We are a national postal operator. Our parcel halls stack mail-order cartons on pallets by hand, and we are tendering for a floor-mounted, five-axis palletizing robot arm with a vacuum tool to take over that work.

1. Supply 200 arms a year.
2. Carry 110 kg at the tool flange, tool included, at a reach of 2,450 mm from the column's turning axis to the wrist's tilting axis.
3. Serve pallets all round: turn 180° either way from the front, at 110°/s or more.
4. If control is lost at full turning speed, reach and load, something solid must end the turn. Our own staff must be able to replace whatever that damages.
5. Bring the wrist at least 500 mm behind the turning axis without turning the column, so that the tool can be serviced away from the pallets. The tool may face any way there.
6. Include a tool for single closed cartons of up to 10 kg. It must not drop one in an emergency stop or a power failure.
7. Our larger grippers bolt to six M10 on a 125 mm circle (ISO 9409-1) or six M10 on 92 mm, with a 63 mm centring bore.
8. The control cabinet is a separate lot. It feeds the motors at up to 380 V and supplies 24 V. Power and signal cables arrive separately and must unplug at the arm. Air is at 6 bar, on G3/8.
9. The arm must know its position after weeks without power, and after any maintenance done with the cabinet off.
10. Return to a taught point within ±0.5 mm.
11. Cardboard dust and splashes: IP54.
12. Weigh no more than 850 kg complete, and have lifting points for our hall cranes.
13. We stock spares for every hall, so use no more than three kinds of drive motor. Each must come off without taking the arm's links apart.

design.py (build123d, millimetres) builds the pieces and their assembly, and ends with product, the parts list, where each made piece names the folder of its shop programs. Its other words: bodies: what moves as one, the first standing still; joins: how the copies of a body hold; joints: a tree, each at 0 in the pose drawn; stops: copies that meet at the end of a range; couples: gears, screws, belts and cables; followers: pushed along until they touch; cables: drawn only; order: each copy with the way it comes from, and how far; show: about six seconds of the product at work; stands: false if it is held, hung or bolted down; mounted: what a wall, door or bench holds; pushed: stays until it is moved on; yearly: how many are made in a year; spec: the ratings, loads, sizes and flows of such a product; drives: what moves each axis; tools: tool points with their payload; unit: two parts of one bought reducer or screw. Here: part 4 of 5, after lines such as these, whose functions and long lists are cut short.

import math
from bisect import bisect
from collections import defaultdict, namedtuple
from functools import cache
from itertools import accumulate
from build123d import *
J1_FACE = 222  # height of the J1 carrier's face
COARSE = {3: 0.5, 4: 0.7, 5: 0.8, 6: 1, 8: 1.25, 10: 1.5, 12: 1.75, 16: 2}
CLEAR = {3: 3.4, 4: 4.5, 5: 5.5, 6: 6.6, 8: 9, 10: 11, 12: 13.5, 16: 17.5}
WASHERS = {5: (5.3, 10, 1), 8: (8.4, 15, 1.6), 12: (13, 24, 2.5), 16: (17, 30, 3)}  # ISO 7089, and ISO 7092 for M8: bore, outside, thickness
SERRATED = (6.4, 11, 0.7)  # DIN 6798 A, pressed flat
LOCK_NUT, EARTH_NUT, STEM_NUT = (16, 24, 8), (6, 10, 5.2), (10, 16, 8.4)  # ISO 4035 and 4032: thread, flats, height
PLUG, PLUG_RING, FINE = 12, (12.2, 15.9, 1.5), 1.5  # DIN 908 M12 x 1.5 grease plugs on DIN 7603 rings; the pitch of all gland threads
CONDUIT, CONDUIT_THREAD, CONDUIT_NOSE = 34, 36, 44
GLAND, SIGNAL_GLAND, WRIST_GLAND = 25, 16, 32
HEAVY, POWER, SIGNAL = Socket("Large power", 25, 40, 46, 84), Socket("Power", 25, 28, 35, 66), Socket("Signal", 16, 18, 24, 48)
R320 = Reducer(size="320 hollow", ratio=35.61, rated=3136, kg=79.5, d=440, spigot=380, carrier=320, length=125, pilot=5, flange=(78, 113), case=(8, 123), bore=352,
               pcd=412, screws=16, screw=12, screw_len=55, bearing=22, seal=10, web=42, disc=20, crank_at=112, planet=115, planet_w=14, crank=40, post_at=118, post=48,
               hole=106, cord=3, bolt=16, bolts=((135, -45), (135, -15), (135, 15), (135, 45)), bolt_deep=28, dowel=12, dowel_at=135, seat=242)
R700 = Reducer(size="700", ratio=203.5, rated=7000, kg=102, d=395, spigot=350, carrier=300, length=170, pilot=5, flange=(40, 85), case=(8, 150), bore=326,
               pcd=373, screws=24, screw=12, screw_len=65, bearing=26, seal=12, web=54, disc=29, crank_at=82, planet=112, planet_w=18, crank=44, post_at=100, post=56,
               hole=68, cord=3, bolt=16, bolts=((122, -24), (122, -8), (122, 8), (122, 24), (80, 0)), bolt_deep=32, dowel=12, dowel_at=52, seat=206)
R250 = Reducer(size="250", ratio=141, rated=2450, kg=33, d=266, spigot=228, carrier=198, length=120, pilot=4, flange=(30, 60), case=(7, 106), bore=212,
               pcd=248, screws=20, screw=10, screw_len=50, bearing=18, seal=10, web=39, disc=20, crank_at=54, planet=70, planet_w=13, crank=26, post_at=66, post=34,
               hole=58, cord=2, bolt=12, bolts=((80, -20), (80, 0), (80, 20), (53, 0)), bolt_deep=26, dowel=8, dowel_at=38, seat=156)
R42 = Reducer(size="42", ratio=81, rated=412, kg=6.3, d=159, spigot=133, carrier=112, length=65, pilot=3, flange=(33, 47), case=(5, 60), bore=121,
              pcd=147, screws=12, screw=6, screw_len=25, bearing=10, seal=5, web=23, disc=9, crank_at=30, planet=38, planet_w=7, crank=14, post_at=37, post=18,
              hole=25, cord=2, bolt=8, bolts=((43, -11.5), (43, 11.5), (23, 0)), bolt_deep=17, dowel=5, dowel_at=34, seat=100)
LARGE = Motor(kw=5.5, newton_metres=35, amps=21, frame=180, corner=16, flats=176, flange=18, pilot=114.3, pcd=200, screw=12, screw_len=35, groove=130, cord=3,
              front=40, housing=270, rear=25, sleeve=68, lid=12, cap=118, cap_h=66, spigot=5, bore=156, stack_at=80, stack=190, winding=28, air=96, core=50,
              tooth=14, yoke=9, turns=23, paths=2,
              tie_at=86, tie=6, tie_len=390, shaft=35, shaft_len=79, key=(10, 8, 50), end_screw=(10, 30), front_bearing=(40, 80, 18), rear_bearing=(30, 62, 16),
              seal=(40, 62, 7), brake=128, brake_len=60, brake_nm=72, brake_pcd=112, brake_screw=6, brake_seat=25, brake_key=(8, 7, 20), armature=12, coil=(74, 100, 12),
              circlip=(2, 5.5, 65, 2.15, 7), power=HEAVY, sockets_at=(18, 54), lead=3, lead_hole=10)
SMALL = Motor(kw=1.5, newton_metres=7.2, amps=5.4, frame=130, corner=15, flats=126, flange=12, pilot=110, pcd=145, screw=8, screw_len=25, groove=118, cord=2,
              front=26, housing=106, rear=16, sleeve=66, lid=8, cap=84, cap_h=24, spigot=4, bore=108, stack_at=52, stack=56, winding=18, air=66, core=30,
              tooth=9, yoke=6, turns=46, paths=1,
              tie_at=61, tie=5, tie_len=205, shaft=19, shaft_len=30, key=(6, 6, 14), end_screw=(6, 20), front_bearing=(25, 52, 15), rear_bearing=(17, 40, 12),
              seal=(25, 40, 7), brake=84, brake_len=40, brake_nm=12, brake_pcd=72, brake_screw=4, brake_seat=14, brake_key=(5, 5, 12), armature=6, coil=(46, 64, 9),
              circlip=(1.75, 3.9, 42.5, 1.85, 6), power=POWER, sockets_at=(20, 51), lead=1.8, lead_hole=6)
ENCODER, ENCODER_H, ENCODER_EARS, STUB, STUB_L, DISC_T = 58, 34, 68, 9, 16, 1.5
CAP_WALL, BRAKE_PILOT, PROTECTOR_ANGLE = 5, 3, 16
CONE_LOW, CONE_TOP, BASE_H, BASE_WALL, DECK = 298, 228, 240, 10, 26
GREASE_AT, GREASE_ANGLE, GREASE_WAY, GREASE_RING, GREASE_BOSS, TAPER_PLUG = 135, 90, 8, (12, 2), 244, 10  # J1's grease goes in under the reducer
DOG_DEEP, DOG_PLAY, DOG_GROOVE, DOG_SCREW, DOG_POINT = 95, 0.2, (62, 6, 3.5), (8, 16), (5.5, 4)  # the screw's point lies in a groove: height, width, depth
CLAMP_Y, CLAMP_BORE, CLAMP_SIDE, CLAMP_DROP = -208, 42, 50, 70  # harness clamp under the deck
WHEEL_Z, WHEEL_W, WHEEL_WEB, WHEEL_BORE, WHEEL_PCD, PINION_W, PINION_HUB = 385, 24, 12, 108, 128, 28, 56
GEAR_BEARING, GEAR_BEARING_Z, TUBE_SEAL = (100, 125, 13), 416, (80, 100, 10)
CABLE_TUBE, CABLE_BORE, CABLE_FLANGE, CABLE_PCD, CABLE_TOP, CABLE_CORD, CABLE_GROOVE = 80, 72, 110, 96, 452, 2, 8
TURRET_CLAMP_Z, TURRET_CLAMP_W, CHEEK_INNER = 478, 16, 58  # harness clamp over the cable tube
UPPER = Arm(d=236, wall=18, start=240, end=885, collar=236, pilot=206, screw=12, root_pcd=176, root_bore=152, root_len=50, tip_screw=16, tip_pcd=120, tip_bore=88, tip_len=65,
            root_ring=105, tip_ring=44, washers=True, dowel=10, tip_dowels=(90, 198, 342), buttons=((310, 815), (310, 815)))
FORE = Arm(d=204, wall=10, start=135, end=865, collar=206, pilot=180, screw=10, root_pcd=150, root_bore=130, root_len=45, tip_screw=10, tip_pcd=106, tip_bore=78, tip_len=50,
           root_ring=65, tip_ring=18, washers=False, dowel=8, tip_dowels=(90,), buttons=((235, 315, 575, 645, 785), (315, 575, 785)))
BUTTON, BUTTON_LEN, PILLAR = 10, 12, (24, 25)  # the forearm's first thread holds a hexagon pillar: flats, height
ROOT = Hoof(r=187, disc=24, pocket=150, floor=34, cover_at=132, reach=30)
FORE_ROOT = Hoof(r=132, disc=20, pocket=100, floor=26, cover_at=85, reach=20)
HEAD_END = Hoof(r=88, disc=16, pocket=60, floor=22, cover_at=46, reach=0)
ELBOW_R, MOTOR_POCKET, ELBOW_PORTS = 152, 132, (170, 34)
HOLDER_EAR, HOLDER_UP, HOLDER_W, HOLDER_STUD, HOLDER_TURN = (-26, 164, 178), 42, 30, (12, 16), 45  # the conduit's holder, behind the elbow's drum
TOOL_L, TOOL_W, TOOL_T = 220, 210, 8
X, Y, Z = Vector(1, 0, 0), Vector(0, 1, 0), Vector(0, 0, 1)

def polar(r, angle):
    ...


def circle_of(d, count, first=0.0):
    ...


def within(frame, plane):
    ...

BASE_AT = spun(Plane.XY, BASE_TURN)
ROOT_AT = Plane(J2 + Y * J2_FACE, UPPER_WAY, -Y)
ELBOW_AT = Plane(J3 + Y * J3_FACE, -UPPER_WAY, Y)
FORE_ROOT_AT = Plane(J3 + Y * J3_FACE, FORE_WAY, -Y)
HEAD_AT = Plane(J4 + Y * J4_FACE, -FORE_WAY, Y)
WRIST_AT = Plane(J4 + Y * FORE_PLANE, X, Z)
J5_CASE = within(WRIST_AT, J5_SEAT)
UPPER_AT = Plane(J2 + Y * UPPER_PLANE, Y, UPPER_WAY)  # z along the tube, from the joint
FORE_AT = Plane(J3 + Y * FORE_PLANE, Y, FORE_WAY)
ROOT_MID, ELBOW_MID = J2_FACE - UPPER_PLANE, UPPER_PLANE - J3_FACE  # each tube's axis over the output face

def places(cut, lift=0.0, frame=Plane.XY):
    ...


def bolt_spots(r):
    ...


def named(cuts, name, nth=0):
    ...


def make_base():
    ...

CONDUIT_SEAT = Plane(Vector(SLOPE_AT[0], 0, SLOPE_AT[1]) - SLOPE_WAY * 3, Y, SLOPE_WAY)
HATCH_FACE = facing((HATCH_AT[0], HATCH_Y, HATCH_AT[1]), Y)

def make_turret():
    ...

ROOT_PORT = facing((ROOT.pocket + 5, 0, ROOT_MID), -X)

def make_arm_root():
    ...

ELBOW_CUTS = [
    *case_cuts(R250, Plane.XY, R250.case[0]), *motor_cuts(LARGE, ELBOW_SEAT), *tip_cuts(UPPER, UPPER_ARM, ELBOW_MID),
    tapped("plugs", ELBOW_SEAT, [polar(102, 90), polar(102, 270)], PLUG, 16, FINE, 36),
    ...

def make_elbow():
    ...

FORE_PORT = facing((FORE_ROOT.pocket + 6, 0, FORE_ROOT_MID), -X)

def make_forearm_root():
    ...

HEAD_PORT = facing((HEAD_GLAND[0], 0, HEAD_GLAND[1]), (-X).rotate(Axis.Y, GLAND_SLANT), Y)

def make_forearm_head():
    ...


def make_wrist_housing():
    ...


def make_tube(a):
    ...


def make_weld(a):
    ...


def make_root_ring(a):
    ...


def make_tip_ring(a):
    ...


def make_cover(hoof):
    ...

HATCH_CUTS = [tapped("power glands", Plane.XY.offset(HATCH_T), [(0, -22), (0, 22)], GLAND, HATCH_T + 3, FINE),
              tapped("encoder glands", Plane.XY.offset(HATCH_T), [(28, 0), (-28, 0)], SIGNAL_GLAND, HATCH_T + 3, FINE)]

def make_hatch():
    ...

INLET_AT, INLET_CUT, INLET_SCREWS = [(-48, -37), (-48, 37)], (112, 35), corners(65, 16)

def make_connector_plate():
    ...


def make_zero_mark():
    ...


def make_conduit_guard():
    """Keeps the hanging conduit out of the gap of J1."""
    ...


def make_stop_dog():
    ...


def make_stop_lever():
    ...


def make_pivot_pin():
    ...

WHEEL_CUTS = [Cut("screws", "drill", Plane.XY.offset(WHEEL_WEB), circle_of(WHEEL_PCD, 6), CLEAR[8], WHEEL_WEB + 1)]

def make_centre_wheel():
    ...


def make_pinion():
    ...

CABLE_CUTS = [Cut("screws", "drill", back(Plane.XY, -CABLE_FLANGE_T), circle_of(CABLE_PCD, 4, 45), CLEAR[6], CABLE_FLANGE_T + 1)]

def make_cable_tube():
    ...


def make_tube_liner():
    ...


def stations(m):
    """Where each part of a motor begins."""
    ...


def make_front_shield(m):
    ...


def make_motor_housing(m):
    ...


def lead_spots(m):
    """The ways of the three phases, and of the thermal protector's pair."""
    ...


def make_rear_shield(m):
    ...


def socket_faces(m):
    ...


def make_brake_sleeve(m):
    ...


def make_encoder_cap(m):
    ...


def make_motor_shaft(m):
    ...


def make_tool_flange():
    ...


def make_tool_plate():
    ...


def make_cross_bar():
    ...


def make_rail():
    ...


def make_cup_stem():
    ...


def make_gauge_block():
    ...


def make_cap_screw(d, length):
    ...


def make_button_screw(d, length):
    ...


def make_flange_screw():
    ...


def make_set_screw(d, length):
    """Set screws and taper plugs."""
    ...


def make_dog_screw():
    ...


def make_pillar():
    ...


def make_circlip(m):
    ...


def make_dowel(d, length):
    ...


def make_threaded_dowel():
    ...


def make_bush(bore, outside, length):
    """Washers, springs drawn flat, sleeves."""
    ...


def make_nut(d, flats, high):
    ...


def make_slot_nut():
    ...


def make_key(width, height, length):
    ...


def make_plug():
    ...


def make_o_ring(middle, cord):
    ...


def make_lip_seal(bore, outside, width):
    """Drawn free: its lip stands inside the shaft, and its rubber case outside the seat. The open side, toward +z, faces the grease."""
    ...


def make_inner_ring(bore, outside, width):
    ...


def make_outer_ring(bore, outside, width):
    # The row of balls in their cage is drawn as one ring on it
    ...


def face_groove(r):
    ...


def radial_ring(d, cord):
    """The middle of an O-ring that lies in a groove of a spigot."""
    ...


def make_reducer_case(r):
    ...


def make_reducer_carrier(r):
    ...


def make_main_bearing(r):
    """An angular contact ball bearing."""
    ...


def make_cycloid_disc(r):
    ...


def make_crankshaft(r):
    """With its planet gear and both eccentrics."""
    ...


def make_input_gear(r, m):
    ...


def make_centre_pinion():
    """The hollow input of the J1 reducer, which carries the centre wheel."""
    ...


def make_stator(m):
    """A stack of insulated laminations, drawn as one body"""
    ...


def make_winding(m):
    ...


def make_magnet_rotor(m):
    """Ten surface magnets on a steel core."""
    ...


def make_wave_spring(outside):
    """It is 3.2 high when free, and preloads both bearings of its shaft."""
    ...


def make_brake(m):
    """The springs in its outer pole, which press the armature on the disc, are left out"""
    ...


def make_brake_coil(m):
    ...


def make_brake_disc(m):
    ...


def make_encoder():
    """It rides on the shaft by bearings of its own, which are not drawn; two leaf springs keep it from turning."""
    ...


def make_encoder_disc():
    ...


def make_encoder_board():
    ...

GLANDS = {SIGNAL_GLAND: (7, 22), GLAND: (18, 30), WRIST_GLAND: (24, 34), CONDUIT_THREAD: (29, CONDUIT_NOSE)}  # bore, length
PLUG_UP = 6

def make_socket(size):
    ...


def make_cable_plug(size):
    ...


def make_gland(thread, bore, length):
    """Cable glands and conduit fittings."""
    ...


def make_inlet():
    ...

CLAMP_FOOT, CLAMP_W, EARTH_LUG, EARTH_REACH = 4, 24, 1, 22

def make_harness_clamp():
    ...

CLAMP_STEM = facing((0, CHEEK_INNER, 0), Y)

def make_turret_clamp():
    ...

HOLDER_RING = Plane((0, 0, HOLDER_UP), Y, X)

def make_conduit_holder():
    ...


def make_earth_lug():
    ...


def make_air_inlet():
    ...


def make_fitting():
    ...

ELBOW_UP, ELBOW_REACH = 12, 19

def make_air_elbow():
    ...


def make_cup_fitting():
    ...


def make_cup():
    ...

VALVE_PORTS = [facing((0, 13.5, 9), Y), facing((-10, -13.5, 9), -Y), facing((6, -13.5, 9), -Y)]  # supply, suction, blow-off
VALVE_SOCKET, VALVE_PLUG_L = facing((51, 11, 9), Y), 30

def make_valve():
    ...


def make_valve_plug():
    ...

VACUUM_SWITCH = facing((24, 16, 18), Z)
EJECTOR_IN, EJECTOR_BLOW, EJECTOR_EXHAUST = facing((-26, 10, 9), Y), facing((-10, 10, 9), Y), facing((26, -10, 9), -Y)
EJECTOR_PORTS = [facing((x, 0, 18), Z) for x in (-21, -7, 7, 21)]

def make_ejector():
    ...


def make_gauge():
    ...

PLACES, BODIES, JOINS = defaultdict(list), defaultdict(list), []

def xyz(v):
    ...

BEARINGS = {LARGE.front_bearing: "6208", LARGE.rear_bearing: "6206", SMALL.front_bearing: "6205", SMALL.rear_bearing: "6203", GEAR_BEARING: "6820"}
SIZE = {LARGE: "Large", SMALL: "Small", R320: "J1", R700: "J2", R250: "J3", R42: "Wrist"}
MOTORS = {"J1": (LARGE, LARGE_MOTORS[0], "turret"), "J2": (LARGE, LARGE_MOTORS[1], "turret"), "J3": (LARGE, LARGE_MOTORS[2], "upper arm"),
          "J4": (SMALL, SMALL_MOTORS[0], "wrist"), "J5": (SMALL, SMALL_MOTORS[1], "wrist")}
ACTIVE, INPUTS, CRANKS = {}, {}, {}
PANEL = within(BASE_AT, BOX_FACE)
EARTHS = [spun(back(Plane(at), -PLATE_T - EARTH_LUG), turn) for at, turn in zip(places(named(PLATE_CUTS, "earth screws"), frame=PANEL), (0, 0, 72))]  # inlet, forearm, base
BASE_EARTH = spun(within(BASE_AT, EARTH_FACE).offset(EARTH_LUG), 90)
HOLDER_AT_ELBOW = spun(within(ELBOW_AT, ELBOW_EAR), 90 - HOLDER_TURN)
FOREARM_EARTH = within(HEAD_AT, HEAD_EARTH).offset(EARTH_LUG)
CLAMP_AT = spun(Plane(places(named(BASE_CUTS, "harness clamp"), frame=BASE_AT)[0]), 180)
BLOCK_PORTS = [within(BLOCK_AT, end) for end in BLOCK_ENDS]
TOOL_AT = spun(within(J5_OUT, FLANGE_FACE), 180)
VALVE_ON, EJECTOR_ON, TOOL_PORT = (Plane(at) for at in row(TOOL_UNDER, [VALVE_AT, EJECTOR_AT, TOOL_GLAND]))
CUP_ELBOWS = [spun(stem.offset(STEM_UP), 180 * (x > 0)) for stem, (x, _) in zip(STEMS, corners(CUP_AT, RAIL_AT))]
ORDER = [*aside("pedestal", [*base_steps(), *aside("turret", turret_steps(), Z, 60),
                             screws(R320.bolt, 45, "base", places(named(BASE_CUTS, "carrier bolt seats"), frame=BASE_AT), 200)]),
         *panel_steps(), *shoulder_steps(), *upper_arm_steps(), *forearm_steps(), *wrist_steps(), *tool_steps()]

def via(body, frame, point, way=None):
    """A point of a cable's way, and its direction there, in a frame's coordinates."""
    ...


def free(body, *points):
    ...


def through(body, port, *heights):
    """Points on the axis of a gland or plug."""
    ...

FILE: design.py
def steered(route):
    """Gives each point that has no direction that of the circle through its neighbours."""
    points = [at for _, at, _ in route]
    chords = [b - a for a, b in zip(points, points[1:])]
    ways = [chords[0], *(a / a.length ** 2 + b / b.length ** 2 for a, b in zip(chords, chords[1:])), chords[-1]]
    return [(body, at, way or mean.normalized()) for (body, at, way), mean in zip(route, ways)]


def backward(route):
    return [(body, at, -way) for body, at, way in steered(route)[::-1]]


def beside(route, u, v, side=Y):
    """A way that keeps its place (u, v) in a bundle."""
    route, shifted = steered(route), []
    before = route[0][2]
    side = (side - before * side.dot(before)).normalized()
    for body, at, way in route:
        side, before = side - (before + way) * (side.dot(way) / (1 + before.dot(way))), way
        shifted.append((body, at + side * u + way.cross(side) * v, way))
    return shifted


def cable(d, route, finish="black rubber"):
    return {"d": d, "finish": finish, "through": [[body, xyz(at), xyz(way)] for body, at, way in steered(route)]}


def neck_bend(y):
    """Where a line has turned, in the elbow's neck, toward the port at y."""
    return via("upper arm", ELBOW_AT, (ELBOW_PORTS[0], 0.55 * y, ELBOW_MID + 56), (0, y / 100, 1))


WORLD, NOSE = Plane.XY, CONDUIT_NOSE
ELBOW_PORT, *J3_PORTS = (Plane(places(named(ELBOW_CUTS, name), frame=ELBOW_AT)[0]) for name in ("conduit", "power gland", "encoder gland"))
HATCH_PORTS = [[Plane(at) for at in places(cut, frame=HATCH_FACE)] for cut in HATCH_CUTS]
SHOULDER_PORT, FOREARM_PORT, WRIST_PORT = within(ROOT_AT, ROOT_PORT), within(FORE_ROOT_AT, FORE_PORT), within(HEAD_AT, HEAD_PORT)
SHOULDER_LOOP = [*free("turret", (-165, -45, 622), (-205, -150, 590), (-120, -255, 560)), *free("turret", (5, -295, 535)),
                 *free("upper arm", (200, -300, 443), (335, -275, 500)), via("upper arm", ROOT_AT, (0, 0, ROOT_MID + 4))]
# The elbow's conduit is gripped behind the drum. Its 900 from there to the forearm follow the forearm's tail round the drum through the whole range of J3.
ELBOW_LOOP = [*free("upper arm", (210, 40, 1670), (140, 95, 1745), (70, 50, 1845), (50, -70, 1878)),
              *through("upper arm", within(HOLDER_AT_ELBOW, HOLDER_RING), -HOLDER_W / 2, HOLDER_W / 2),
              via("upper arm", WORLD, (-12, -322, 1707), (-8, -18, -4)), via("forearm", WORLD, (-6, -512, 1653), (5, -19, 3)),
              via("forearm", WORLD, (77, -613, 1731), (14, -3, 14)), via("forearm", WORLD, (184, -553, 1820), (11, 16, 5))]
MOTOR_LOOP = free("upper arm", (205, 85, 1655), (20, 110, 1720), (-85, 110, 1880), (-10, 130, 2025), (130, 150, 2085))
HATCH_BENDS = {"J1 power": [via("turret", WORLD, (74, 11, 563), (2, 1, 1))], "J2 power": [via("turret", WORLD, (54, 1, 539), (3, 1, 1))]}
HATCH_LOOPS = {"J1": [(112, 200, 590), (95, 330, 660), (40, 455, 735), (-22, 455, 815)], "J2": [(114, 200, 534), (80, 330, 560), (55, 440, 640), (90, 471, 708)]}
# In the wrist's frame. The harness crosses the axis of J4 and climbs the far side of the J5 motor, where the forearm never comes.
BEHIND_WRIST = [(110, 92, 4), (188, 88, 55), (222, 84, 150)]
OVER_WRIST = [(250, 62, 205), (296, 20, 190), (310, -4, 120)]
WRIST_LOOPS = {"J4": [(222, 55, 214), (215, -15, 238), (165, -120, 240), (85, -220, 236), (18, -268, 200)], "J5": [(228, 55, 214), (232, -15, 236), (230, -130, 238), (222, -196, 196)],
               "air": [*OVER_WRIST, (334, -8, 30)], "valve": [*OVER_WRIST, (316, -35, 31), (318, -87, -4), (273, -115, -34)]}
# Radius, angle and height about J5.
TOOL_LOOP = [(120, -91, 94), (129, -121, 17), (137, -160, -3), (146, -191, 1), (139, -199, -2), (117, -204, -7), (100, -199, -8), (94, -190, -8), (105, -156, -4), (101, -105, 6)]
SHOULDER_CONDUIT = steered([*through("turret", CONDUIT_SEAT, NOSE, NOSE + 20), *SHOULDER_LOOP, *through("upper arm", SHOULDER_PORT, NOSE + 20, NOSE)])
ELBOW_CONDUIT = steered([*through("upper arm", ELBOW_PORT, NOSE, NOSE + 10), *ELBOW_LOOP, *through("forearm", FOREARM_PORT, NOSE + 10, NOSE)])
# In the base the harness lies in a braided sleeve. A bight before its clamp lets the connector plate come out 180.
# From that clamp to the turret's it is 1,200 long, in a loose turn round the cone that winds and unwinds with J1: 150 degrees a metre at most.
SERVICE_BIGHT = [(-295, -62, 0), (-222, -6, 75), (-153, 47, 0), (-102, 26, -45), (-81, -25, -90), (-81, -89, -90), (-61, -138, -45)]  # x, y, heading
J1_TURN = [((154, -139, 71), (5, 3, -3)), ((227, -7, 34), (1, 20, 0)), ((107, 189, 34), (-5, 1, 0)), ((6, 164, 41), (-15, -13, 3)), ((-33, 71, 81), (2, -17, 10))]
RISER = [*(via("base", BASE_AT, (x, y, J1_FACE - DECK - CLAMP_DROP), (*polar(1, heading), 0)) for x, y, heading in SERVICE_BIGHT),
         *(via("base", CLAMP_AT, (x, CLAMP_SIDE, CLAMP_DROP), (-1, 0, 0)) for x in (CLAMP_W / 2, -CLAMP_W / 2)), *(via("base", BASE_AT, *point) for point in J1_TURN),
         *through("base", WORLD, J1_FACE - 12, J1_FACE), *through("turret", WORLD, TURRET_CLAMP_Z - TURRET_CLAMP_W / 2, TURRET_CLAMP_Z)]
SHOULDER_WAY = [*through("turret", CONDUIT_SEAT, -10, 0), *SHOULDER_CONDUIT, *through("upper arm", SHOULDER_PORT, 0, -30),
                *through("upper arm", UPPER_AT, UPPER.start + 60, UPPER.end - 80, UPPER.end - 6)]
ELBOW_WAY = [neck_bend(ELBOW_PORTS[1]), *through("upper arm", ELBOW_PORT, -10, 0), *ELBOW_CONDUIT, *through("forearm", FOREARM_PORT, 0, -20),
             *through("forearm", FORE_AT, FORE.start + 60, FORE.end - 120),
             via("forearm", HEAD_AT, (165, 0, -2)), *through("forearm", WRIST_PORT, -45, 0, GLANDS[WRIST_GLAND][1])]
# Each line: diameter, its terminal on the connector plate, and its places in the clamps of J1, in the shoulder's conduit, and in the elbow's conduit and the wrist's gland.
POWER_ROW, SIGNAL_ROW = (y for _, y in INLET_AT)
LINES = {"J1 power": (16, (-90, POWER_ROW), (7.5, -10)), "J2 power": (16, (-70, POWER_ROW), (-9, -9)), "J3 power": (14, (-50, POWER_ROW), (-2, 13.5), (0, 7)),
         "J4 power": (8, (-28, POWER_ROW), (3.5, 1.5), (5, -8), (5.5, -4.5)), "J5 power": (8, (-12, POWER_ROW), (-4.5, 2.5), (-5, -8), (-4.5, -5.5)),
         "J1 signal": (6, (-88, SIGNAL_ROW), (17, 0)), "J2 signal": (6, (-72, SIGNAL_ROW), (-17, 0)), "J3 signal": (6, (-56, SIGNAL_ROW), (10.5, 10), (10, 2.5)),
         "J4 signal": (6, (-40, SIGNAL_ROW), (11, 3.5), (10.5, -3.5), (8, 3)), "J5 signal": (6, (-24, SIGNAL_ROW), (-12, 3), (-10.5, -3.5), (-8, 1)),
         "valve": (4.5, (-8, SIGNAL_ROW), (5.5, 8), (0, -3), (0, 1)), "air": (6, (-85, 0), (-11.5, 9.5), (-10, 2.5), (-4.5, 7)),
         "earth": (4, (-17, 0), (0, -3.5), (0, -12), (1, -9))}


def plug_end(axis, kind):
    m, on, body = MOTORS[axis]
    nth = kind == "signal"
    tail = PLUG_UP + (m.power, SIGNAL)[nth].length
    return through(body, within(on, socket_faces(m)[nth]), tail + 8, tail)


def lug_end(body, lug):
    return [via(body, lug, (EARTH_REACH + reach, 0, 2), (-1, 0, 0)) for reach in (2, -6)]


def line(name):
    """From the connector plate with slack to the clamps of J1, and on as far as it has to go."""
    _, (x, y), (u, v), *further = LINES[name]
    axis, _, kind = name.partition(" ")
    nth = kind == "signal"
    route = [via("base", PANEL, (x, y, -{"air": 18, "earth": 22}.get(name, 10)), (0, 0, -1)), *backward(beside(backward(RISER), u, -v))]
    if axis in HATCH_LOOPS:
        port, shift = HATCH_PORTS[nth][axis == "J2"], Vector(0, 0, 14 * nth)
        return [*route, *HATCH_BENDS.get(name, []), *through("turret", port, 0, 30), *free("turret", *[Vector(p) + shift for p in HATCH_LOOPS[axis]]), *plug_end(axis, kind)]
    route += beside(SHOULDER_WAY, *further[0])
    if axis == "J3":
        return [*route, neck_bend(ELBOW_AT.to_local_coords(J3_PORTS[nth].origin).Y), *through("upper arm", J3_PORTS[nth], -10, 30), *beside(MOTOR_LOOP, (3, -7.2)[nth], 0, Z), *plug_end(axis, kind)]
    if axis == "earth":
        return [*backward(lug_end("base", EARTHS[1])), *route, *beside(ELBOW_WAY, *further[1], X),
                *(via("forearm", HEAD_AT, p) for p in ((20, 28, 70), (24, 72, 62), (48, 104, 36))), *lug_end("forearm", FOREARM_EARTH)]
    *bundled, (body, parting, _) = beside([*ELBOW_WAY, *(via("wrist", WRIST_AT, p) for p in BEHIND_WRIST + WRIST_LOOPS[axis])], *further[1], X)
    route += [*bundled, *free(body, parting)]
    if axis == "air":
        return [*route, *through("wrist", BLOCK_PORTS[1], 20, 5)]
    if axis == "valve":
        return [*route, *tool_loop(-4), *(via("flange", TOOL_AT, p) for p in ((-58, -63, 68), (-40, 30, 52), (0, 72, 28))), *valve_end(-2)]
    return [*route, *plug_end(axis, kind)]


def valve_end(side):
    return [via("flange", within(VALVE_ON, VALVE_SOCKET), (side, 0, VALVE_PLUG_L + z), (0, 0, -1)) for z in (6, 0)]


def tool_loop(side):
    """A hairpin of slack that wraps round the flange either way, and down through the plate's gland."""
    bight = [via("wrist" if k < 4 else "flange", J5_CASE, (*polar(r, angle), z + side)) for k, (r, angle, z) in enumerate(TOOL_LOOP)]
    return [*bight, *(via("flange", TOOL_PORT, (side, 0, z), (0, 0, 1)) for z in (-TOOL_T, GLANDS[GLAND][1]))]


def motor_leads(axis):
    """From the sockets to the three phases, the brake, the encoder and the thermal protector."""
    m, on, body = MOTORS[axis]
    at, wall, ((hole, _), second), d = stations(m), m.flats / 2 - 8, lead_spots(m), m.lead
    (power, signal), inward, down = (at.sleeve + z for z in m.sockets_at), (-1, 0, 0), (0, 0, -1)
    phases = [[((wall, y, power), inward), ((hole, y, power - wall + hole), down), ((hole, y, at.rear - m.spigot), down), ((hole - 5, y, m.stack_at + m.stack + m.winding - 1), None)]
              for y in (-d, 0, d)]
    brake = [((wall, 0, power + 4), inward), ((m.brake / 2, 0, power + 10), inward)]
    over = [((m.brake / 2 + 6, 0, at.encoder - 5), (0, 0, 1)), ((m.brake / 2 - 4, 0, at.encoder + 5), inward)] * (signal < at.encoder)
    encoder = [((wall, 0, signal), inward), *over, ((ENCODER / 2, 0, at.encoder + 22), inward)]
    protector = [((wall, 3, signal), inward), ((hole - 1, 3, signal - wall + hole - 1), down), ((*second, signal - 40), down), ((*second, at.rear - m.spigot), down),
                 ((*polar(hole - 5, PROTECTOR_ANGLE), m.stack_at + m.stack + m.winding - 1), None)]
    return [cable(size, [via(body, on, *point) for point in lead]) for size, lead in [*((d, lead) for lead in phases), (2, brake), (3, encoder), (1.6, protector)]]


def cup_tube(elbow, port):
    inward, out = (-1, 0, 0), within(EJECTOR_ON, port)
    return [*through("flange", out, -9, 12), ("flange", (out.origin + elbow.origin) / 2 - Z * 62, None), via("flange", elbow, (ELBOW_REACH + 22, -24, -22)),
            via("flange", elbow, (ELBOW_REACH, 0, ELBOW_UP), inward), via("flange", elbow, (4, 0, ELBOW_UP), inward)]


SUPPLY, *OUTLETS = (within(VALVE_ON, port) for port in VALVE_PORTS)
EARTH_SLACK = [(-375, -115, 146), (-320, -116, 70), (-255, -118, 36), (-205, -125, 100), (-185, -85, 172)]
CABLES = [  # the conduits are corrugated, and the ties that bundle the wrist's loops are left out
    cable(CONDUIT, SHOULDER_CONDUIT, "black plastic"), cable(CONDUIT, ELBOW_CONDUIT, "black plastic"),
    cable(CLAMP_BORE, RISER, "black plastic"),  # braided sleeve
    cable(23, MOTOR_LOOP, "light grey plastic"),  # spiral wrap round the two cables of J3
    *(cable(LINES[name][0], line(name), "green rubber" if name == "earth" else "black rubber") for name in LINES), *(lead for axis in MOTORS for lead in motor_leads(axis)),
    cable(3.2, [via("base", PANEL, (0, POWER_ROW, -10), (0, 0, -1)), via("base", PANEL, (22, -22, -32)), via("base", EARTHS[0], (EARTH_REACH + 12, 0, 4)),
                lug_end("base", EARTHS[0])[1]], "green rubber"),  # protective earth
    cable(3.4, [*backward(lug_end("base", EARTHS[2])), *(via("base", BASE_AT, p) for p in EARTH_SLACK), *lug_end("base", BASE_EARTH)], "green rubber"),  # earth of the base
    cable(3, [*through("flange", within(EJECTOR_ON, VACUUM_SWITCH), 0, 8), *(via("flange", TOOL_AT, p) for p in ((44, -30, 52), (62, 40, 40), (50, 70, 22))), *valve_end(2.5)]),  # vacuum switch
    cable(6, [*through("wrist", BLOCK_PORTS[0], 5, 24), *tool_loop(4), *(via("flange", TOOL_AT, p) for p in ((-54, -65, 68), (-77, 16, 56), (-76, 77, 43))),
              *through("flange", SUPPLY, 25, 5)]),  # air to the valve
    *(cable(6, [*through("flange", outlet, 5, 20), *through("flange", within(EJECTOR_ON, port), 5, -9)]) for outlet, port in zip(OUTLETS, (EJECTOR_IN, EJECTOR_BLOW))),  # suction, blow-off
    *(cable(6, cup_tube(elbow, EJECTOR_PORTS[k])) for elbow, k in zip(CUP_ELBOWS, (2, 1, 0, 3))),
]


if __name__ == "__main__":
    assembly = Compound(children=[
        *[at * make_base() for at in PLACES["Base"]],  # Base
        *[at * make_stop_lever() for at in PLACES["Stop lever"]],  # Stop lever
        *[at * make_pivot_pin() for at in PLACES["Pivot pin"]],  # Pivot pin
        *[at * make_o_ring(*GREASE_RING) for at in PLACES["Grease way O-ring"]],  # Grease way O-ring
        *[at * make_set_screw(PLUG, TAPER_PLUG) for at in PLACES["Taper plug"]],  # Taper plug
        *[at * make_harness_clamp() for at in PLACES["Harness clamp"]],  # Harness clamp
        *[at * make_turret_clamp() for at in PLACES["Turret clamp"]],  # Turret clamp
        *[at * make_turret() for at in PLACES["Turret"]],  # Turret
        *[at * make_centre_pinion() for at in PLACES["J1 centre pinion"]],  # J1 centre pinion
        *[at * make_outer_ring(*GEAR_BEARING) for at in PLACES["J1 centre bearing outer"]],  # J1 centre bearing outer
        *[at * make_inner_ring(*GEAR_BEARING) for at in PLACES["J1 centre bearing inner"]],  # J1 centre bearing inner
        *[at * make_outer_ring(*GEAR_BEARING) for at in PLACES["Bearing 6820 outer"]],  # Bearing 6820 outer
        *[at * make_inner_ring(*GEAR_BEARING) for at in PLACES["Bearing 6820 inner"]],  # Bearing 6820 inner
        *[at * make_crankshaft(R320) for at in PLACES["J1 crankshaft"]],  # J1 crankshaft
        *[at * make_reducer_case(R320) for at in PLACES["J1 reducer case"]],  # J1 reducer case
        *[at * make_reducer_carrier(R320) for at in PLACES["J1 carrier"]],  # J1 carrier
        *[at * make_main_bearing(R320) for at in PLACES["J1 main bearing"]],  # J1 main bearing
        *[at * make_cycloid_disc(R320) for at in PLACES["J1 cycloid disc"]],  # J1 cycloid disc
        *[at * make_lip_seal(R320.carrier, R320.bore, R320.seal) for at in PLACES["J1 output seal"]],  # J1 output seal
        *[at * make_o_ring(radial_ring(R320.spigot, R320.cord), R320.cord) for at in PLACES["J1 case O-ring"]],  # J1 case O-ring

        *[at * make_o_ring(face_groove(R320), R320.cord) for at in PLACES["J1 face O-ring"]],  # J1 face O-ring
        *[at * make_centre_wheel() for at in PLACES["Centre wheel"]],  # Centre wheel
        *[at * make_cable_tube() for at in PLACES["Cable tube"]],  # Cable tube
        *[at * make_tube_liner() for at in PLACES["Tube liner"]],  # Tube liner
        *[at * make_o_ring(radial_ring(CABLE_TUBE, CABLE_CORD), CABLE_CORD) for at in PLACES["Tube O-ring"]],  # Tube O-ring
        *[at * make_lip_seal(*TUBE_SEAL) for at in PLACES["Tube seal"]],  # Tube seal
        *[at * make_wave_spring(GEAR_BEARING[1]) for at in PLACES["Gear wave spring"]],  # Gear wave spring
        *[at * make_stop_dog() for at in PLACES["Stop dog"]],  # Stop dog
        *[at * make_connector_plate() for at in PLACES["Connector plate"]],  # Connector plate
        *[at * make_inlet() for at in PLACES["Power inlet"]],  # Power inlet
        *[at * make_inlet() for at in PLACES["Signal inlet"]],  # Signal inlet
        *[at * make_air_inlet() for at in PLACES["Air inlet"]],  # Air inlet
        *[at * make_nut(*LOCK_NUT) for at in PLACES["Lock nut"]],  # Lock nut
        *[at * make_earth_lug() for at in PLACES["Earth lug"]],  # Earth lug
        *[at * make_bush(*SERRATED) for at in PLACES["Serrated washer"]],  # Serrated washer
        *[at * make_nut(*EARTH_NUT) for at in PLACES["Earth nut"]],  # Earth nut
        *[at * make_front_shield(LARGE) for at in PLACES["Large front shield"]],  # Large front shield
        *[at * make_motor_housing(LARGE) for at in PLACES["Large motor housing"]],  # Large motor housing
        *[at * make_rear_shield(LARGE) for at in PLACES["Large rear shield"]],  # Large rear shield
        *[at * make_brake_sleeve(LARGE) for at in PLACES["Large brake sleeve"]],  # Large brake sleeve
        *[at * make_encoder_cap(LARGE) for at in PLACES["Large encoder cap"]],  # Large encoder cap
        *[at * make_motor_shaft(LARGE) for at in PLACES["Large motor shaft"]],  # Large motor shaft
        *[at * make_magnet_rotor(LARGE) for at in PLACES["Large magnet rotor"]],  # Large magnet rotor
        *[at * make_stator(LARGE) for at in PLACES["Large stator"]],  # Large stator
        *[at * make_outer_ring(*LARGE.front_bearing) for at in PLACES["Bearing 6208 outer"]],  # Bearing 6208 outer
        *[at * make_inner_ring(*LARGE.front_bearing) for at in PLACES["Bearing 6208 inner"]],  # Bearing 6208 inner
        *[at * make_outer_ring(*LARGE.rear_bearing) for at in PLACES["Bearing 6206 outer"]],  # Bearing 6206 outer
        *[at * make_inner_ring(*LARGE.rear_bearing) for at in PLACES["Bearing 6206 inner"]],  # Bearing 6206 inner
        *[at * make_brake(LARGE) for at in PLACES["Large brake"]],  # Large brake
        *[at * make_brake_coil(LARGE) for at in PLACES["Large brake coil"]],  # Large brake coil
        *[at * make_brake_disc(LARGE) for at in PLACES["Large brake disc"]],  # Large brake disc
        *[at * make_encoder() for at in PLACES["Encoder"]],  # Encoder
        *[at * make_encoder_board() for at in PLACES["Encoder board"]],  # Encoder board
        *[at * make_encoder_disc() for at in PLACES["Encoder disc"]],  # Encoder disc
        *[at * make_pinion() for at in PLACES["Pinion"]],  # Pinion
        *[at * make_bush(CLEAR[10], 44, 5) for at in PLACES["Pinion washer"]],  # Pinion washer
        *[at * make_lip_seal(*LARGE.seal) for at in PLACES["Large shaft seal"]],  # Large shaft seal
        *[at * make_winding(LARGE) for at in PLACES["Large winding"]],  # Large winding
        *[at * make_wave_spring(LARGE.front_bearing[1]) for at in PLACES["Large wave spring"]],  # Large wave spring
        *[at * make_circlip(LARGE) for at in PLACES["Large circlip"]],  # Large circlip
        *[at * make_socket(HEAVY) for at in PLACES["Large power socket"]],  # Large power socket
        *[at * make_socket(POWER) for at in PLACES["Power socket"]],  # Power socket
        *[at * make_socket(SIGNAL) for at in PLACES["Signal socket"]],  # Signal socket
        *[at * make_o_ring(LARGE.groove, LARGE.cord) for at in PLACES["Large motor O-ring"]],  # Large motor O-ring
        *[at * make_cable_plug(HEAVY) for at in PLACES["Large power plug"]],  # Large power plug
        *[at * make_cable_plug(POWER) for at in PLACES["Power plug"]],  # Power plug
        *[at * make_cable_plug(SIGNAL) for at in PLACES["Signal plug"]],  # Signal plug
        *[at * make_crankshaft(R700) for at in PLACES["J2 crankshaft"]],  # J2 crankshaft
        *[at * make_reducer_case(R700) for at in PLACES["J2 reducer case"]],  # J2 reducer case
        *[at * make_reducer_carrier(R700) for at in PLACES["J2 carrier"]],  # J2 carrier
        *[at * make_main_bearing(R700) for at in PLACES["J2 main bearing"]],  # J2 main bearing
        *[at * make_cycloid_disc(R700) for at in PLACES["J2 cycloid disc"]],  # J2 cycloid disc
        *[at * make_lip_seal(R700.carrier, R700.bore, R700.seal) for at in PLACES["J2 output seal"]],  # J2 output seal
        *[at * make_o_ring(radial_ring(R700.spigot, R700.cord), R700.cord) for at in PLACES["J2 case O-ring"]],  # J2 case O-ring
        *[at * make_o_ring(face_groove(R700), R700.cord) for at in PLACES["J2 face O-ring"]],  # J2 face O-ring
        *[at * make_input_gear(R700, LARGE) for at in PLACES["J2 input gear"]],  # J2 input gear
        *[at * make_bush(*PLUG_RING) for at in PLACES["Sealing ring"]],  # Sealing ring
        *[at * make_plug() for at in PLACES["Grease plug"]],  # Grease plug
        *[at * make_hatch() for at in PLACES["Hatch"]],  # Hatch
        *[at * make_gland(GLAND, *GLANDS[GLAND]) for at in PLACES["Gland M25"]],  # Gland M25
        *[at * make_gland(GLAND, *GLANDS[GLAND]) for at in PLACES["Power gland"]],  # Power gland
        *[at * make_gland(SIGNAL_GLAND, *GLANDS[SIGNAL_GLAND]) for at in PLACES["Encoder gland"]],  # Encoder gland
        *[at * make_gland(CONDUIT_THREAD, *GLANDS[CONDUIT_THREAD]) for at in PLACES["Conduit fitting"]],  # Conduit fitting
        *[at * make_conduit_holder() for at in PLACES["Conduit holder"]],  # Conduit holder
        *[at * make_zero_mark() for at in PLACES["Zero mark"]],  # Zero mark
        *[at * make_conduit_guard() for at in PLACES["Conduit guard"]],  # Conduit guard
        *[at * make_arm_root() for at in PLACES["Arm root"]],  # Arm root
        *[at * make_elbow() for at in PLACES["Elbow"]],  # Elbow
        *[at * make_tube(UPPER) for at in PLACES["Upper tube"]],  # Upper tube
        *[at * make_root_ring(UPPER) for at in PLACES["Upper root ring"]],  # Upper root ring
        *[at * make_tip_ring(UPPER) for at in PLACES["Upper tip ring"]],  # Upper tip ring
        *[at * make_weld(UPPER) for at in PLACES["Upper weld"]],  # Upper weld
        *[at * make_bush(*WASHERS[16]) for at in PLACES["Washer M16"]],  # Washer M16
        *[at * make_cover(ROOT) for at in PLACES["Root cover"]],  # Root cover
        *[at * make_crankshaft(R250) for at in PLACES["J3 crankshaft"]],  # J3 crankshaft
        *[at * make_reducer_case(R250) for at in PLACES["J3 reducer case"]],  # J3 reducer case
        *[at * make_reducer_carrier(R250) for at in PLACES["J3 carrier"]],  # J3 carrier
        *[at * make_main_bearing(R250) for at in PLACES["J3 main bearing"]],  # J3 main bearing
        *[at * make_cycloid_disc(R250) for at in PLACES["J3 cycloid disc"]],  # J3 cycloid disc
        *[at * make_lip_seal(R250.carrier, R250.bore, R250.seal) for at in PLACES["J3 output seal"]],  # J3 output seal
        *[at * make_o_ring(radial_ring(R250.spigot, R250.cord), R250.cord) for at in PLACES["J3 case O-ring"]],  # J3 case O-ring
        *[at * make_o_ring(face_groove(R250), R250.cord) for at in PLACES["J3 face O-ring"]],  # J3 face O-ring
        *[at * make_input_gear(R250, LARGE) for at in PLACES["J3 input gear"]],  # J3 input gear
        *[at * make_forearm_root() for at in PLACES["Forearm root"]],  # Forearm root
        *[at * make_forearm_head() for at in PLACES["Forearm head"]],  # Forearm head
        *[at * make_tube(FORE) for at in PLACES["Forearm tube"]],  # Forearm tube
        *[at * make_root_ring(FORE) for at in PLACES["Forearm root ring"]],  # Forearm root ring
        *[at * make_tip_ring(FORE) for at in PLACES["Forearm tip ring"]],  # Forearm tip ring
        *[at * make_weld(FORE) for at in PLACES["Forearm weld"]],  # Forearm weld
        *[at * make_pillar() for at in PLACES["Pillar"]],  # Pillar
        *[at * make_gland(WRIST_GLAND, *GLANDS[WRIST_GLAND]) for at in PLACES["Gland M32"]],  # Gland M32
        *[at * make_bush(*WASHERS[12]) for at in PLACES["Washer M12"]],  # Washer M12
        *[at * make_cover(FORE_ROOT) for at in PLACES["Forearm cover"]],  # Forearm cover
        *[at * make_tool_flange() for at in PLACES["Tool flange"]],  # Tool flange
        *[at * make_wrist_housing() for at in PLACES["Wrist housing"]],  # Wrist housing
        *[at * make_crankshaft(R42) for at in PLACES["Wrist crankshaft"]],  # Wrist crankshaft
        *[at * make_reducer_case(R42) for at in PLACES["Wrist reducer case"]],  # Wrist reducer case
        *[at * make_reducer_carrier(R42) for at in PLACES["Wrist carrier"]],  # Wrist carrier
        *[at * make_main_bearing(R42) for at in PLACES["Wrist main bearing"]],  # Wrist main bearing
        *[at * make_cycloid_disc(R42) for at in PLACES["Wrist cycloid disc"]],  # Wrist cycloid disc
        *[at * make_lip_seal(R42.carrier, R42.bore, R42.seal) for at in PLACES["Wrist output seal"]],  # Wrist output seal
        *[at * make_o_ring(radial_ring(R42.spigot, R42.cord), R42.cord) for at in PLACES["Wrist case O-ring"]],  # Wrist case O-ring
        *[at * make_o_ring(face_groove(R42), R42.cord) for at in PLACES["Wrist face O-ring"]],  # Wrist face O-ring
        *[at * make_front_shield(SMALL) for at in PLACES["Small front shield"]],  # Small front shield
        *[at * make_motor_housing(SMALL) for at in PLACES["Small motor housing"]],  # Small motor housing
        *[at * make_rear_shield(SMALL) for at in PLACES["Small rear shield"]],  # Small rear shield
        *[at * make_brake_sleeve(SMALL) for at in PLACES["Small brake sleeve"]],  # Small brake sleeve
        *[at * make_encoder_cap(SMALL) for at in PLACES["Small encoder cap"]],  # Small encoder cap
        *[at * make_motor_shaft(SMALL) for at in PLACES["Small motor shaft"]],  # Small motor shaft
        *[at * make_magnet_rotor(SMALL) for at in PLACES["Small magnet rotor"]],  # Small magnet rotor
        *[at * make_stator(SMALL) for at in PLACES["Small stator"]],  # Small stator
        *[at * make_outer_ring(*SMALL.front_bearing) for at in PLACES["Bearing 6205 outer"]],  # Bearing 6205 outer
        *[at * make_inner_ring(*SMALL.front_bearing) for at in PLACES["Bearing 6205 inner"]],  # Bearing 6205 inner
        *[at * make_outer_ring(*SMALL.rear_bearing) for at in PLACES["Bearing 6203 outer"]],  # Bearing 6203 outer
        *[at * make_inner_ring(*SMALL.rear_bearing) for at in PLACES["Bearing 6203 inner"]],  # Bearing 6203 inner
        *[at * make_brake(SMALL) for at in PLACES["Small brake"]],  # Small brake
        *[at * make_brake_coil(SMALL) for at in PLACES["Small brake coil"]],  # Small brake coil
        *[at * make_brake_disc(SMALL) for at in PLACES["Small brake disc"]],  # Small brake disc
        *[at * make_input_gear(R42, SMALL) for at in PLACES["Wrist input gear"]],  # Wrist input gear
        *[at * make_lip_seal(*SMALL.seal) for at in PLACES["Small shaft seal"]],  # Small shaft seal
        *[at * make_winding(SMALL) for at in PLACES["Small winding"]],  # Small winding
        *[at * make_wave_spring(SMALL.front_bearing[1]) for at in PLACES["Small wave spring"]],  # Small wave spring
        *[at * make_circlip(SMALL) for at in PLACES["Small circlip"]],  # Small circlip
        *[at * make_o_ring(SMALL.groove, SMALL.cord) for at in PLACES["Small motor O-ring"]],  # Small motor O-ring
        *[at * make_gauge_block() for at in PLACES["Gauge block"]],  # Gauge block
        *[at * make_fitting() for at in PLACES["Air fitting"]],  # Air fitting
        *[at * make_gauge() for at in PLACES["Gauge"]],  # Gauge
        *[at * make_bush(*WASHERS[8]) for at in PLACES["Washer M8"]],  # Washer M8
        *[at * make_cover(HEAD_END) for at in PLACES["Head cover"]],  # Head cover
        *[at * make_slot_nut() for at in PLACES["Slot nut"]],  # Slot nut
        *[at * make_cross_bar() for at in PLACES["Cross bar"]],  # Cross bar
        *[at * make_rail() for at in PLACES["Rail"]],  # Rail
        *[at * make_cup_fitting() for at in PLACES["Cup fitting"]],  # Cup fitting
        *[at * make_cup() for at in PLACES["Cup"]],  # Cup
        *[at * make_flange_screw() for at in PLACES["Flange screw"]],  # Flange screw
        *[at * make_tool_plate() for at in PLACES["Tool plate"]],  # Tool plate
        *[at * make_bush(*WASHERS[5]) for at in PLACES["Washer M5"]],  # Washer M5
        *[at * make_cup_stem() for at in PLACES["Cup stem"]],  # Cup stem
        *[at * make_nut(*STEM_NUT) for at in PLACES["Stem nut"]],  # Stem nut
        *[at * make_air_elbow() for at in PLACES["Air elbow"]],  # Air elbow
        *[at * make_valve() for at in PLACES["Valve"]],  # Valve
        *[at * make_valve_plug() for at in PLACES["Valve plug"]],  # Valve plug
        *[at * make_ejector() for at in PLACES["Ejector"]],  # Ejector
        *[at * make_button_screw(4, 8) for at in PLACES["Button screw M4x8"]],  # Button screw M4x8
        *[at * make_button_screw(4, 10) for at in PLACES["Button screw M4x10"]],  # Button screw M4x10
        *[at * make_button_screw(6, 12) for at in PLACES["Button screw M6x12"]],  # Button screw M6x12
        *[at * make_button_screw(8, 25) for at in PLACES["Button screw M8x25"]],  # Button screw M8x25
        *[at * make_button_screw(BUTTON, BUTTON_LEN) for at in PLACES["Button screw M10x12"]],  # Button screw M10x12
        *[at * make_dog_screw() for at in PLACES["Dog screw"]],  # Dog screw
        *[at * make_dowel(5, 10) for at in PLACES["Dowel 5x10"]],  # Dowel 5x10
        *[at * make_dowel(8, 16) for at in PLACES["Dowel 8x16"]],  # Dowel 8x16
        *[at * make_threaded_dowel() for at in PLACES["Threaded dowel"]],  # Threaded dowel
        *[at * make_dowel(10, 20) for at in PLACES["Dowel 10x20"]],  # Dowel 10x20
        *[at * make_dowel(12, 24) for at in PLACES["Dowel 12x24"]],  # Dowel 12x24
        *[at * make_key(5, 5, 12) for at in PLACES["Key 5x5x12"]],  # Key 5x5x12
        *[at * make_key(6, 6, 14) for at in PLACES["Key 6x6x14"]],  # Key 6x6x14
        *[at * make_key(8, 7, 20) for at in PLACES["Key 8x7x20"]],  # Key 8x7x20
        *[at * make_key(10, 8, 50) for at in PLACES["Key 10x8x50"]],  # Key 10x8x50
        *[at * make_cap_screw(3, 10) for at in PLACES["Locking screw M3x10"]],  # Locking screw M3x10
        *[at * make_cap_screw(6, 20) for at in PLACES["Locking screw M6x20"]],  # Locking screw M6x20
        *[at * make_cap_screw(8, 20) for at in PLACES["Locking screw M8x20"]],  # Locking screw M8x20
        *[at * make_cap_screw(10, 30) for at in PLACES["Locking screw M10x30"]],  # Locking screw M10x30
        *[at * make_cap_screw(3, 6) for at in PLACES["Screw M3x6"]],  # Screw M3x6
        *[at * make_cap_screw(3, 25) for at in PLACES["Screw M3x25"]],  # Screw M3x25
        *[at * make_cap_screw(4, 8) for at in PLACES["Screw M4x8"]],  # Screw M4x8
        *[at * make_cap_screw(4, 50) for at in PLACES["Screw M4x50"]],  # Screw M4x50
        *[at * make_cap_screw(5, 14) for at in PLACES["Screw M5x14"]],  # Screw M5x14
        *[at * make_cap_screw(5, 16) for at in PLACES["Screw M5x16"]],  # Screw M5x16
        *[at * make_cap_screw(6, 12) for at in PLACES["Screw M6x12"]],  # Screw M6x12
        *[at * make_cap_screw(6, 16) for at in PLACES["Screw M6x16"]],  # Screw M6x16
        *[at * make_cap_screw(6, 25) for at in PLACES["Screw M6x25"]],  # Screw M6x25
        *[at * make_cap_screw(6, 70) for at in PLACES["Screw M6x70"]],  # Screw M6x70
        *[at * make_cap_screw(8, 16) for at in PLACES["Screw M8x16"]],  # Screw M8x16
        *[at * make_cap_screw(8, 25) for at in PLACES["Screw M8x25"]],  # Screw M8x25
        *[at * make_cap_screw(8, 30) for at in PLACES["Screw M8x30"]],  # Screw M8x30
        *[at * make_cap_screw(10, 20) for at in PLACES["Screw M10x20"]],  # Screw M10x20
        *[at * make_cap_screw(10, 45) for at in PLACES["Screw M10x45"]],  # Screw M10x45
        *[at * make_cap_screw(10, 50) for at in PLACES["Screw M10x50"]],  # Screw M10x50
        *[at * make_cap_screw(12, 35) for at in PLACES["Screw M12x35"]],  # Screw M12x35
        *[at * make_cap_screw(12, 50) for at in PLACES["Screw M12x50"]],  # Screw M12x50
        *[at * make_cap_screw(12, 55) for at in PLACES["Screw M12x55"]],  # Screw M12x55
        *[at * make_cap_screw(12, 65) for at in PLACES["Screw M12x65"]],  # Screw M12x65
        *[at * make_cap_screw(16, 45) for at in PLACES["Screw M16x45"]],  # Screw M16x45
        *[at * make_cap_screw(16, 65) for at in PLACES["Screw M16x65"]],  # Screw M16x65
        *[at * make_cap_screw(5, 205) for at in PLACES["Tie bolt M5x205"]],  # Tie bolt M5x205
        *[at * make_cap_screw(6, 390) for at in PLACES["Tie bolt M6x390"]],  # Tie bolt M6x390
    ])

RED, BLACK = "#c8262c paint", "black paint"
IRON, CAST, ALU, EXTRUDED = "ductile iron", "aluminium A356", "aluminium 6061-T6", "aluminium 6063-T6"
TOUGH = "alloy steel 42CrMo4"  # quenched and tempered to 300 HB as sold
CASED = "case-hardening steel 16MnCr5"


def made(name, material, finish):
    return {name: {"folder": name.lower().replace(" ", "_"), "material": material, "finish": finish}}


def bought(name, sold_as, grams, finish="steel", material="steel", threads=()):
    return {name: {"bought": sold_as, "grams": round(grams, 1), "finish": finish, "material": material, **({"threads": list(threads)} if threads else {})}}


def thread(male, d, pitch, plane, z0, z1):
    return {"male": male, "d": d, "pitch": pitch, "from": xyz(plane.offset(z0).origin), "to": xyz(plane.offset(z1).origin)}


def holes(spots, d, z0, z1):
    return [thread(False, d, COARSE[d], Plane((x, y, 0)), z0, z1) for x, y in spots]


def stud(d, pitch, length):
    return [thread(True, d, pitch, Plane.XY, 0, -length)]


def connector(size, of, poles, socket_grams, plug_grams):
    return {**bought(f"{size.name} socket", f"{of} socket M{size.thread}, keyed, {poles}", socket_grams, "nickel", "brass",
                     [*stud(size.thread, FINE, 8), thread(True, size.barrel, 1, Plane.XY, PLUG_UP, 20)]),
            **bought(f"{size.name} plug", f"{of} cable plug, keyed, with coupling nut and removable crimp contacts, {poles}", plug_grams, "black plastic", "PA6",
                     [thread(False, size.barrel, 1, Plane.XY, 0, 14)])}


def o_ring(name, middle, cord):
    return bought(name, f"O-ring {middle - cord:.0f} x {cord} NBR 70", middle * cord ** 2 / 320, "black rubber", "rubber NBR")


def reducer_name(r):
    return f"cycloidal reducer, size {r.size}, ratio {r.ratio}, {r.rated} N m"


def reducer_pieces(r):
    size, g, unit = SIZE[r], 1000 * r.kg, reducer_name(r)
    taps = holes(bolt_spots(r), r.bolt, 0, r.bolt_deep) + (holes(CABLE_CUTS[0].spots, 6, 0, 12) if r is R320 else [])
    drive = (bought("J1 centre pinion", unit, 0.035 * g, threads=holes(WHEEL_CUTS[0].spots, 8, WHEEL_Z - J1_FACE, WHEEL_Z - J1_FACE - 12)) if r is R320
             else bought(f"{size} input gear", unit, 0.02 * g))
    return {**bought(f"{size} reducer case", unit, 0.29 * g, "blackened steel" if r is R320 else RED), **bought(f"{size} carrier", unit, 0.36 * g, threads=taps), **drive,
            **bought(f"{size} crankshaft", unit, 0.03 * g), **bought(f"{size} cycloid disc", unit, 0.075 * g), **bought(f"{size} main bearing", unit, 0.04 * g),
            **bought(f"{size} output seal", unit, 0.002 * g, "black rubber", "rubber NBR"), **o_ring(f"{size} case O-ring", radial_ring(r.spigot, r.cord), r.cord),
            **o_ring(f"{size} face O-ring", face_groove(r), r.cord)}


def motor_pieces(m, stack, copper, magnets, brake):
    """The masses of the bought parts are in grams."""
    size = SIZE[m]
    pack = (f"wound stator with a thermal protector, {m.kw} kW, 380 V, {m.amps} A, {m.newton_metres} N m; insulated laminations of 0.35, "
            f"class F, in star, {m.turns} turns a tooth, parallel paths: {m.paths}")
    held = f"spring-applied holding brake, 24 V, {m.brake_nm} N m"
    return {**made(f"{size} front shield", ALU, BLACK), **made(f"{size} motor housing", EXTRUDED, BLACK), **made(f"{size} rear shield", ALU, BLACK),
            **made(f"{size} brake sleeve", EXTRUDED, BLACK), **made(f"{size} encoder cap", CAST, BLACK), **made(f"{size} motor shaft", "steel C45", "steel"),
            **bought(f"{size} stator", pack, stack, material="electrical steel M270-35A"), **bought(f"{size} winding", pack, copper, "copper", "copper"),
            **bought(f"{size} magnet rotor", f"servo motor rotor with ten NdFeB magnets, {m.air} x {m.stack}", magnets),
            **bought(f"{size} brake", held, 0.76 * brake, "zinc steel", threads=holes(circle_of(ENCODER_EARS, 2), 3, m.brake_len, m.brake_len - 8)),
            **bought(f"{size} brake coil", held, 0.14 * brake, "copper", "copper"), **bought(f"{size} brake disc", held, 0.1 * brake),
            **bought(f"{size} shaft seal", "shaft seal DIN 3760 {} x {} x {} FKM".format(*m.seal), m.seal[1] / 3, "black rubber", "rubber FKM"),
            **bought(f"{size} wave spring", f"wave spring washer for a bearing of {m.front_bearing[1]}, free height 3.2", 5, material="spring steel"),
            **bought(f"{size} circlip", "bore circlip DIN 472 {} x {}, groove {} x {}".format(m.rear_bearing[1], m.circlip[0], *m.circlip[2:4]), m.rear_bearing[1] ** 2 / 320,
                     "blackened spring steel", "spring steel"),
            **bought(f"Tie bolt M{m.tie}x{m.tie_len}", f"socket head tie bolt M{m.tie} x {m.tie_len}, 8.8", m.tie ** 2 * m.tie_len * 0.0062, "blackened steel",
                     threads=[thread(True, m.tie, COARSE[m.tie], Plane.XY, 30 - m.tie_len, -m.tie_len)]),
            **o_ring(f"{size} motor O-ring", m.groove, m.cord)}


STANDARDS = {"Screw": "ISO4762", "Button screw": "ISO7380", "Dowel": "ISO2338"}
BRIGHT = ("Screw M8x25", "Screw M8x30", "Screw M6x12", f"Button screw M{BUTTON}x{BUTTON_LEN}")


def standard_pieces():
    pieces = {}
    for name in PLACES:
        kind, _, size = name.rpartition(" ")
        if kind in STANDARDS:
            pieces[name] = {"bought": f"{STANDARDS[kind]} {size}", "finish": "steel" if kind == "Dowel" else "zinc steel" if name in BRIGHT else "blackened steel"}
        elif kind == "Locking screw":
            d, length = map(int, size[1:].split("x"))
            pieces |= bought(name, f"socket head screw M{d} x {length}, 12.9, with a locking patch to DIN 267-27", d * d * (length + 2 * d) * 0.006, "blackened steel",
                             threads=stud(d, COARSE[d], length))
        elif kind == "Key":
            pieces |= bought(name, "parallel key DIN6885 A " + size.replace("x", " x "), math.prod(map(int, size.split("x"))) * 0.0075)
    for (bore, outside, width), code in BEARINGS.items():
        sold_as, grams = f"sealed ball bearing {code}-2RS, {bore} x {outside} x {width}", (outside ** 2 - bore ** 2) * width * 0.0043
        pieces |= bought(f"Bearing {code} outer", sold_as, 0.65 * grams) | bought(f"Bearing {code} inner", sold_as, 0.35 * grams)
    return pieces


def hinge(name, on, moves, frame, axis, travel=None):
    return {"name": name, "type": "hinge", "on": on, "moves": moves, "at": xyz(frame.origin), "axis": xyz(axis), **({"range": travel} if travel else {})}


def drive(axis, rated, peak, speed):
    return {"joint": axis, "by": ACTIVE[axis], "rated": rated, "peak": peak, "speed": speed, "brake": True}


def geared(axis, ratio):
    return {"follows": axis + " rotor", "drive": axis, "ratio": ratio, "between": [INPUTS[axis][0], CRANKS[axis][0]], "unit": True}


def level(j1, j2, j3, j5, seconds):
    """A move that keeps the tool level."""
    return {"move": {"J1": j1, "J2": j2, "J3": j3, "J4": -j2 - j3, "J5": j5}, "seconds": seconds}


ENCODER_NAME = "battery-free multi-turn absolute encoder, 23 bit, 5 V, safety-rated, with a Wiegand wire that counts its turns, its own bearings and a spring tether"
FILLER = "weld metal of filler wire ER5356, laid in runs of 3 mm"
product = {
    "name": "Five-axis double-swing palletizing robot, 110 kg, 2,450 mm",
    "yearly": 200,
    "pieces": {
        **made("Base", IRON, BLACK), **made("Turret", IRON, RED), **made("Arm root", CAST, RED), **made("Elbow", CAST, RED), **made("Forearm root", CAST, RED),
        **made("Forearm head", CAST, RED), **made("Wrist housing", CAST, RED),
        **{name: entry for arm in ("Upper", "Forearm") for part in ("tube", "root ring", "tip ring") for name, entry in made(f"{arm} {part}", ALU, "aluminium").items()},
        **made("Root cover", "aluminium 5052-H32", RED), **made("Forearm cover", "aluminium 5052-H32", RED), **made("Head cover", "aluminium 5052-H32", RED),
        **made("Hatch", "aluminium 5052-H32", RED), **made("Connector plate", "mild steel S235", BLACK), **made("Conduit guard", "steel DC01", BLACK),
        **made("Zero mark", "stainless steel 304", "stainless steel"),
        **made("Stop dog", "structural steel S355", "blackened steel"), **made("Stop lever", TOUGH, "blackened steel"), **made("Pivot pin", TOUGH, "blackened steel"),
        **made("Cable tube", "steel C45", "blackened steel"), **made("Tube liner", "PA6", "white plastic"),
        **made("Centre wheel", CASED, "steel"), **made("Pinion", CASED, "steel"),
        **made("Tool flange", "steel C45", "zinc steel"), **made("Tool plate", ALU, "aluminium"), **made("Cross bar", EXTRUDED, "aluminium"), **made("Rail", EXTRUDED, "aluminium"),
        **made("Cup stem", ALU, "aluminium"), **made("Gauge block", ALU, "black anodised aluminium"),
        **motor_pieces(LARGE, 9500, 4200, 6000, 3600), **motor_pieces(SMALL, 1450, 900, 1100, 1100),
        **bought("J1 centre bearing outer", reducer_name(R320), 200), **bought("J1 centre bearing inner", reducer_name(R320), 110),
        **reducer_pieces(R320), **reducer_pieces(R700), **reducer_pieces(R250), **reducer_pieces(R42), **standard_pieces(),
        **bought("Encoder", ENCODER_NAME, 70, "black plastic", "PBT-GF30"), **bought("Encoder board", ENCODER_NAME, 15, "green plastic", "FR4"), **bought("Encoder disc", ENCODER_NAME, 25),
        **connector(HEAVY, "size 1.5 motor", "3 poles 630 V 70 A, 2 for the brake, and an earth that is bonded to its shell", 130, 190),
        **connector(POWER, "size 1 motor", "5 poles 630 V 30 A, and an earth that is bonded to its shell", 55, 70), **connector(SIGNAL, "encoder", "8 poles, 60 V 3 A", 25, 25),
        **bought("Power inlet", "heavy-duty bulkhead connector 24 B with earth, five modules of 2 x 70 A and one of 8 x 16 A, 500 V", 330, "grey paint", "aluminium"),
        **bought("Signal inlet", "heavy-duty bulkhead connector 24 B, 64 poles, 250 V 10 A", 300, "grey paint", "aluminium"),
        **bought("Earth lug", "ring terminal M6, 6 mm2", 2, "tin", "copper"), **bought("Serrated washer", "serrated lock washer DIN 6798 A 6.4", 0.4, "zinc steel", "spring steel"),
        **bought("Dog screw", "set screw with a dog point ISO 4028 M{} x {}, 45 H".format(*DOG_SCREW), 4, "blackened steel",
                 threads=stud(DOG_SCREW[0], COARSE[DOG_SCREW[0]], DOG_SCREW[1] - DOG_POINT[1])),
        **bought("Pillar", "hexagon pillar M{}, male and female, {} across flats x {}".format(BUTTON, *PILLAR), 95, "zinc steel", threads=stud(BUTTON, COARSE[BUTTON], BUTTON_LEN)),
        **bought("Conduit holder", f"hinged holder for corrugated conduit {CONDUIT}, with a ball joint and a stud M{HOLDER_STUD[0]}", 70, "black plastic", "PA6",
                 stud(HOLDER_STUD[0], COARSE[HOLDER_STUD[0]], HOLDER_STUD[1])),
        **bought("Gland M25", "cable gland M25 x 1.5 with a slit two-hole insert", 20, "black plastic", "PA6", stud(GLAND, FINE, 6)),
        **bought("Power gland", "cable gland M25 x 1.5 for one cable of 13 to 18", 20, "black plastic", "PA6", stud(GLAND, FINE, 6)),
        **bought("Encoder gland", "cable gland M16 x 1.5 for one cable of 4 to 7", 8, "black plastic", "PA6", stud(SIGNAL_GLAND, FINE, 6)),
        **bought("Gland M32", "cable gland M32 x 1.5 with a seven-hole insert", 35, "black plastic", "PA6", stud(WRIST_GLAND, FINE, 10)),
        **bought("Conduit fitting", "swivel conduit fitting M36 x 1.5 for corrugated conduit 34", 45, "black plastic", "PA6", stud(CONDUIT_THREAD, FINE, 10)),
        **bought("Grease plug", "screw plug DIN908 M12x1.5, steel, hexagon socket 6", 12, "blackened steel", threads=stud(PLUG, FINE, 12)),
        **bought("Sealing ring", "copper sealing ring DIN 7603 A 12 x 16 x 1.5", 1, "copper", "copper"),
        **bought("Taper plug", "taper screw plug DIN 906 M12 x 1.5, steel", 7, "blackened steel", threads=stud(PLUG, FINE, TAPER_PLUG)),
        **o_ring("Tube O-ring", radial_ring(CABLE_TUBE, CABLE_CORD), CABLE_CORD), **o_ring("Grease way O-ring", *GREASE_RING),
        **bought("Upper weld", FILLER, 415, "aluminium", "aluminium"), **bought("Forearm weld", FILLER, 126, "aluminium", "aluminium"),
        **bought("Gear wave spring", f"wave spring washer for a bearing of {GEAR_BEARING[1]}, free height 3.2", 12, material="spring steel"),
        **bought("Harness clamp", f"hinged harness clamp {CLAMP_BORE} with a rubber lining and a snap latch", 50, "black plastic", "PA6"),
        **bought("Turret clamp", f"hinged harness clamp {CLAMP_BORE} with a rubber lining, a snap latch and a stem M8", 40, "black plastic", "PA6",
                 [thread(False, 8, COARSE[8], CLAMP_STEM, 0, -16)]),
        **bought("Flange screw", "flanged button head screw M5 x 25, 10.9", 4.5, "blackened steel", threads=stud(5, COARSE[5], 25)),
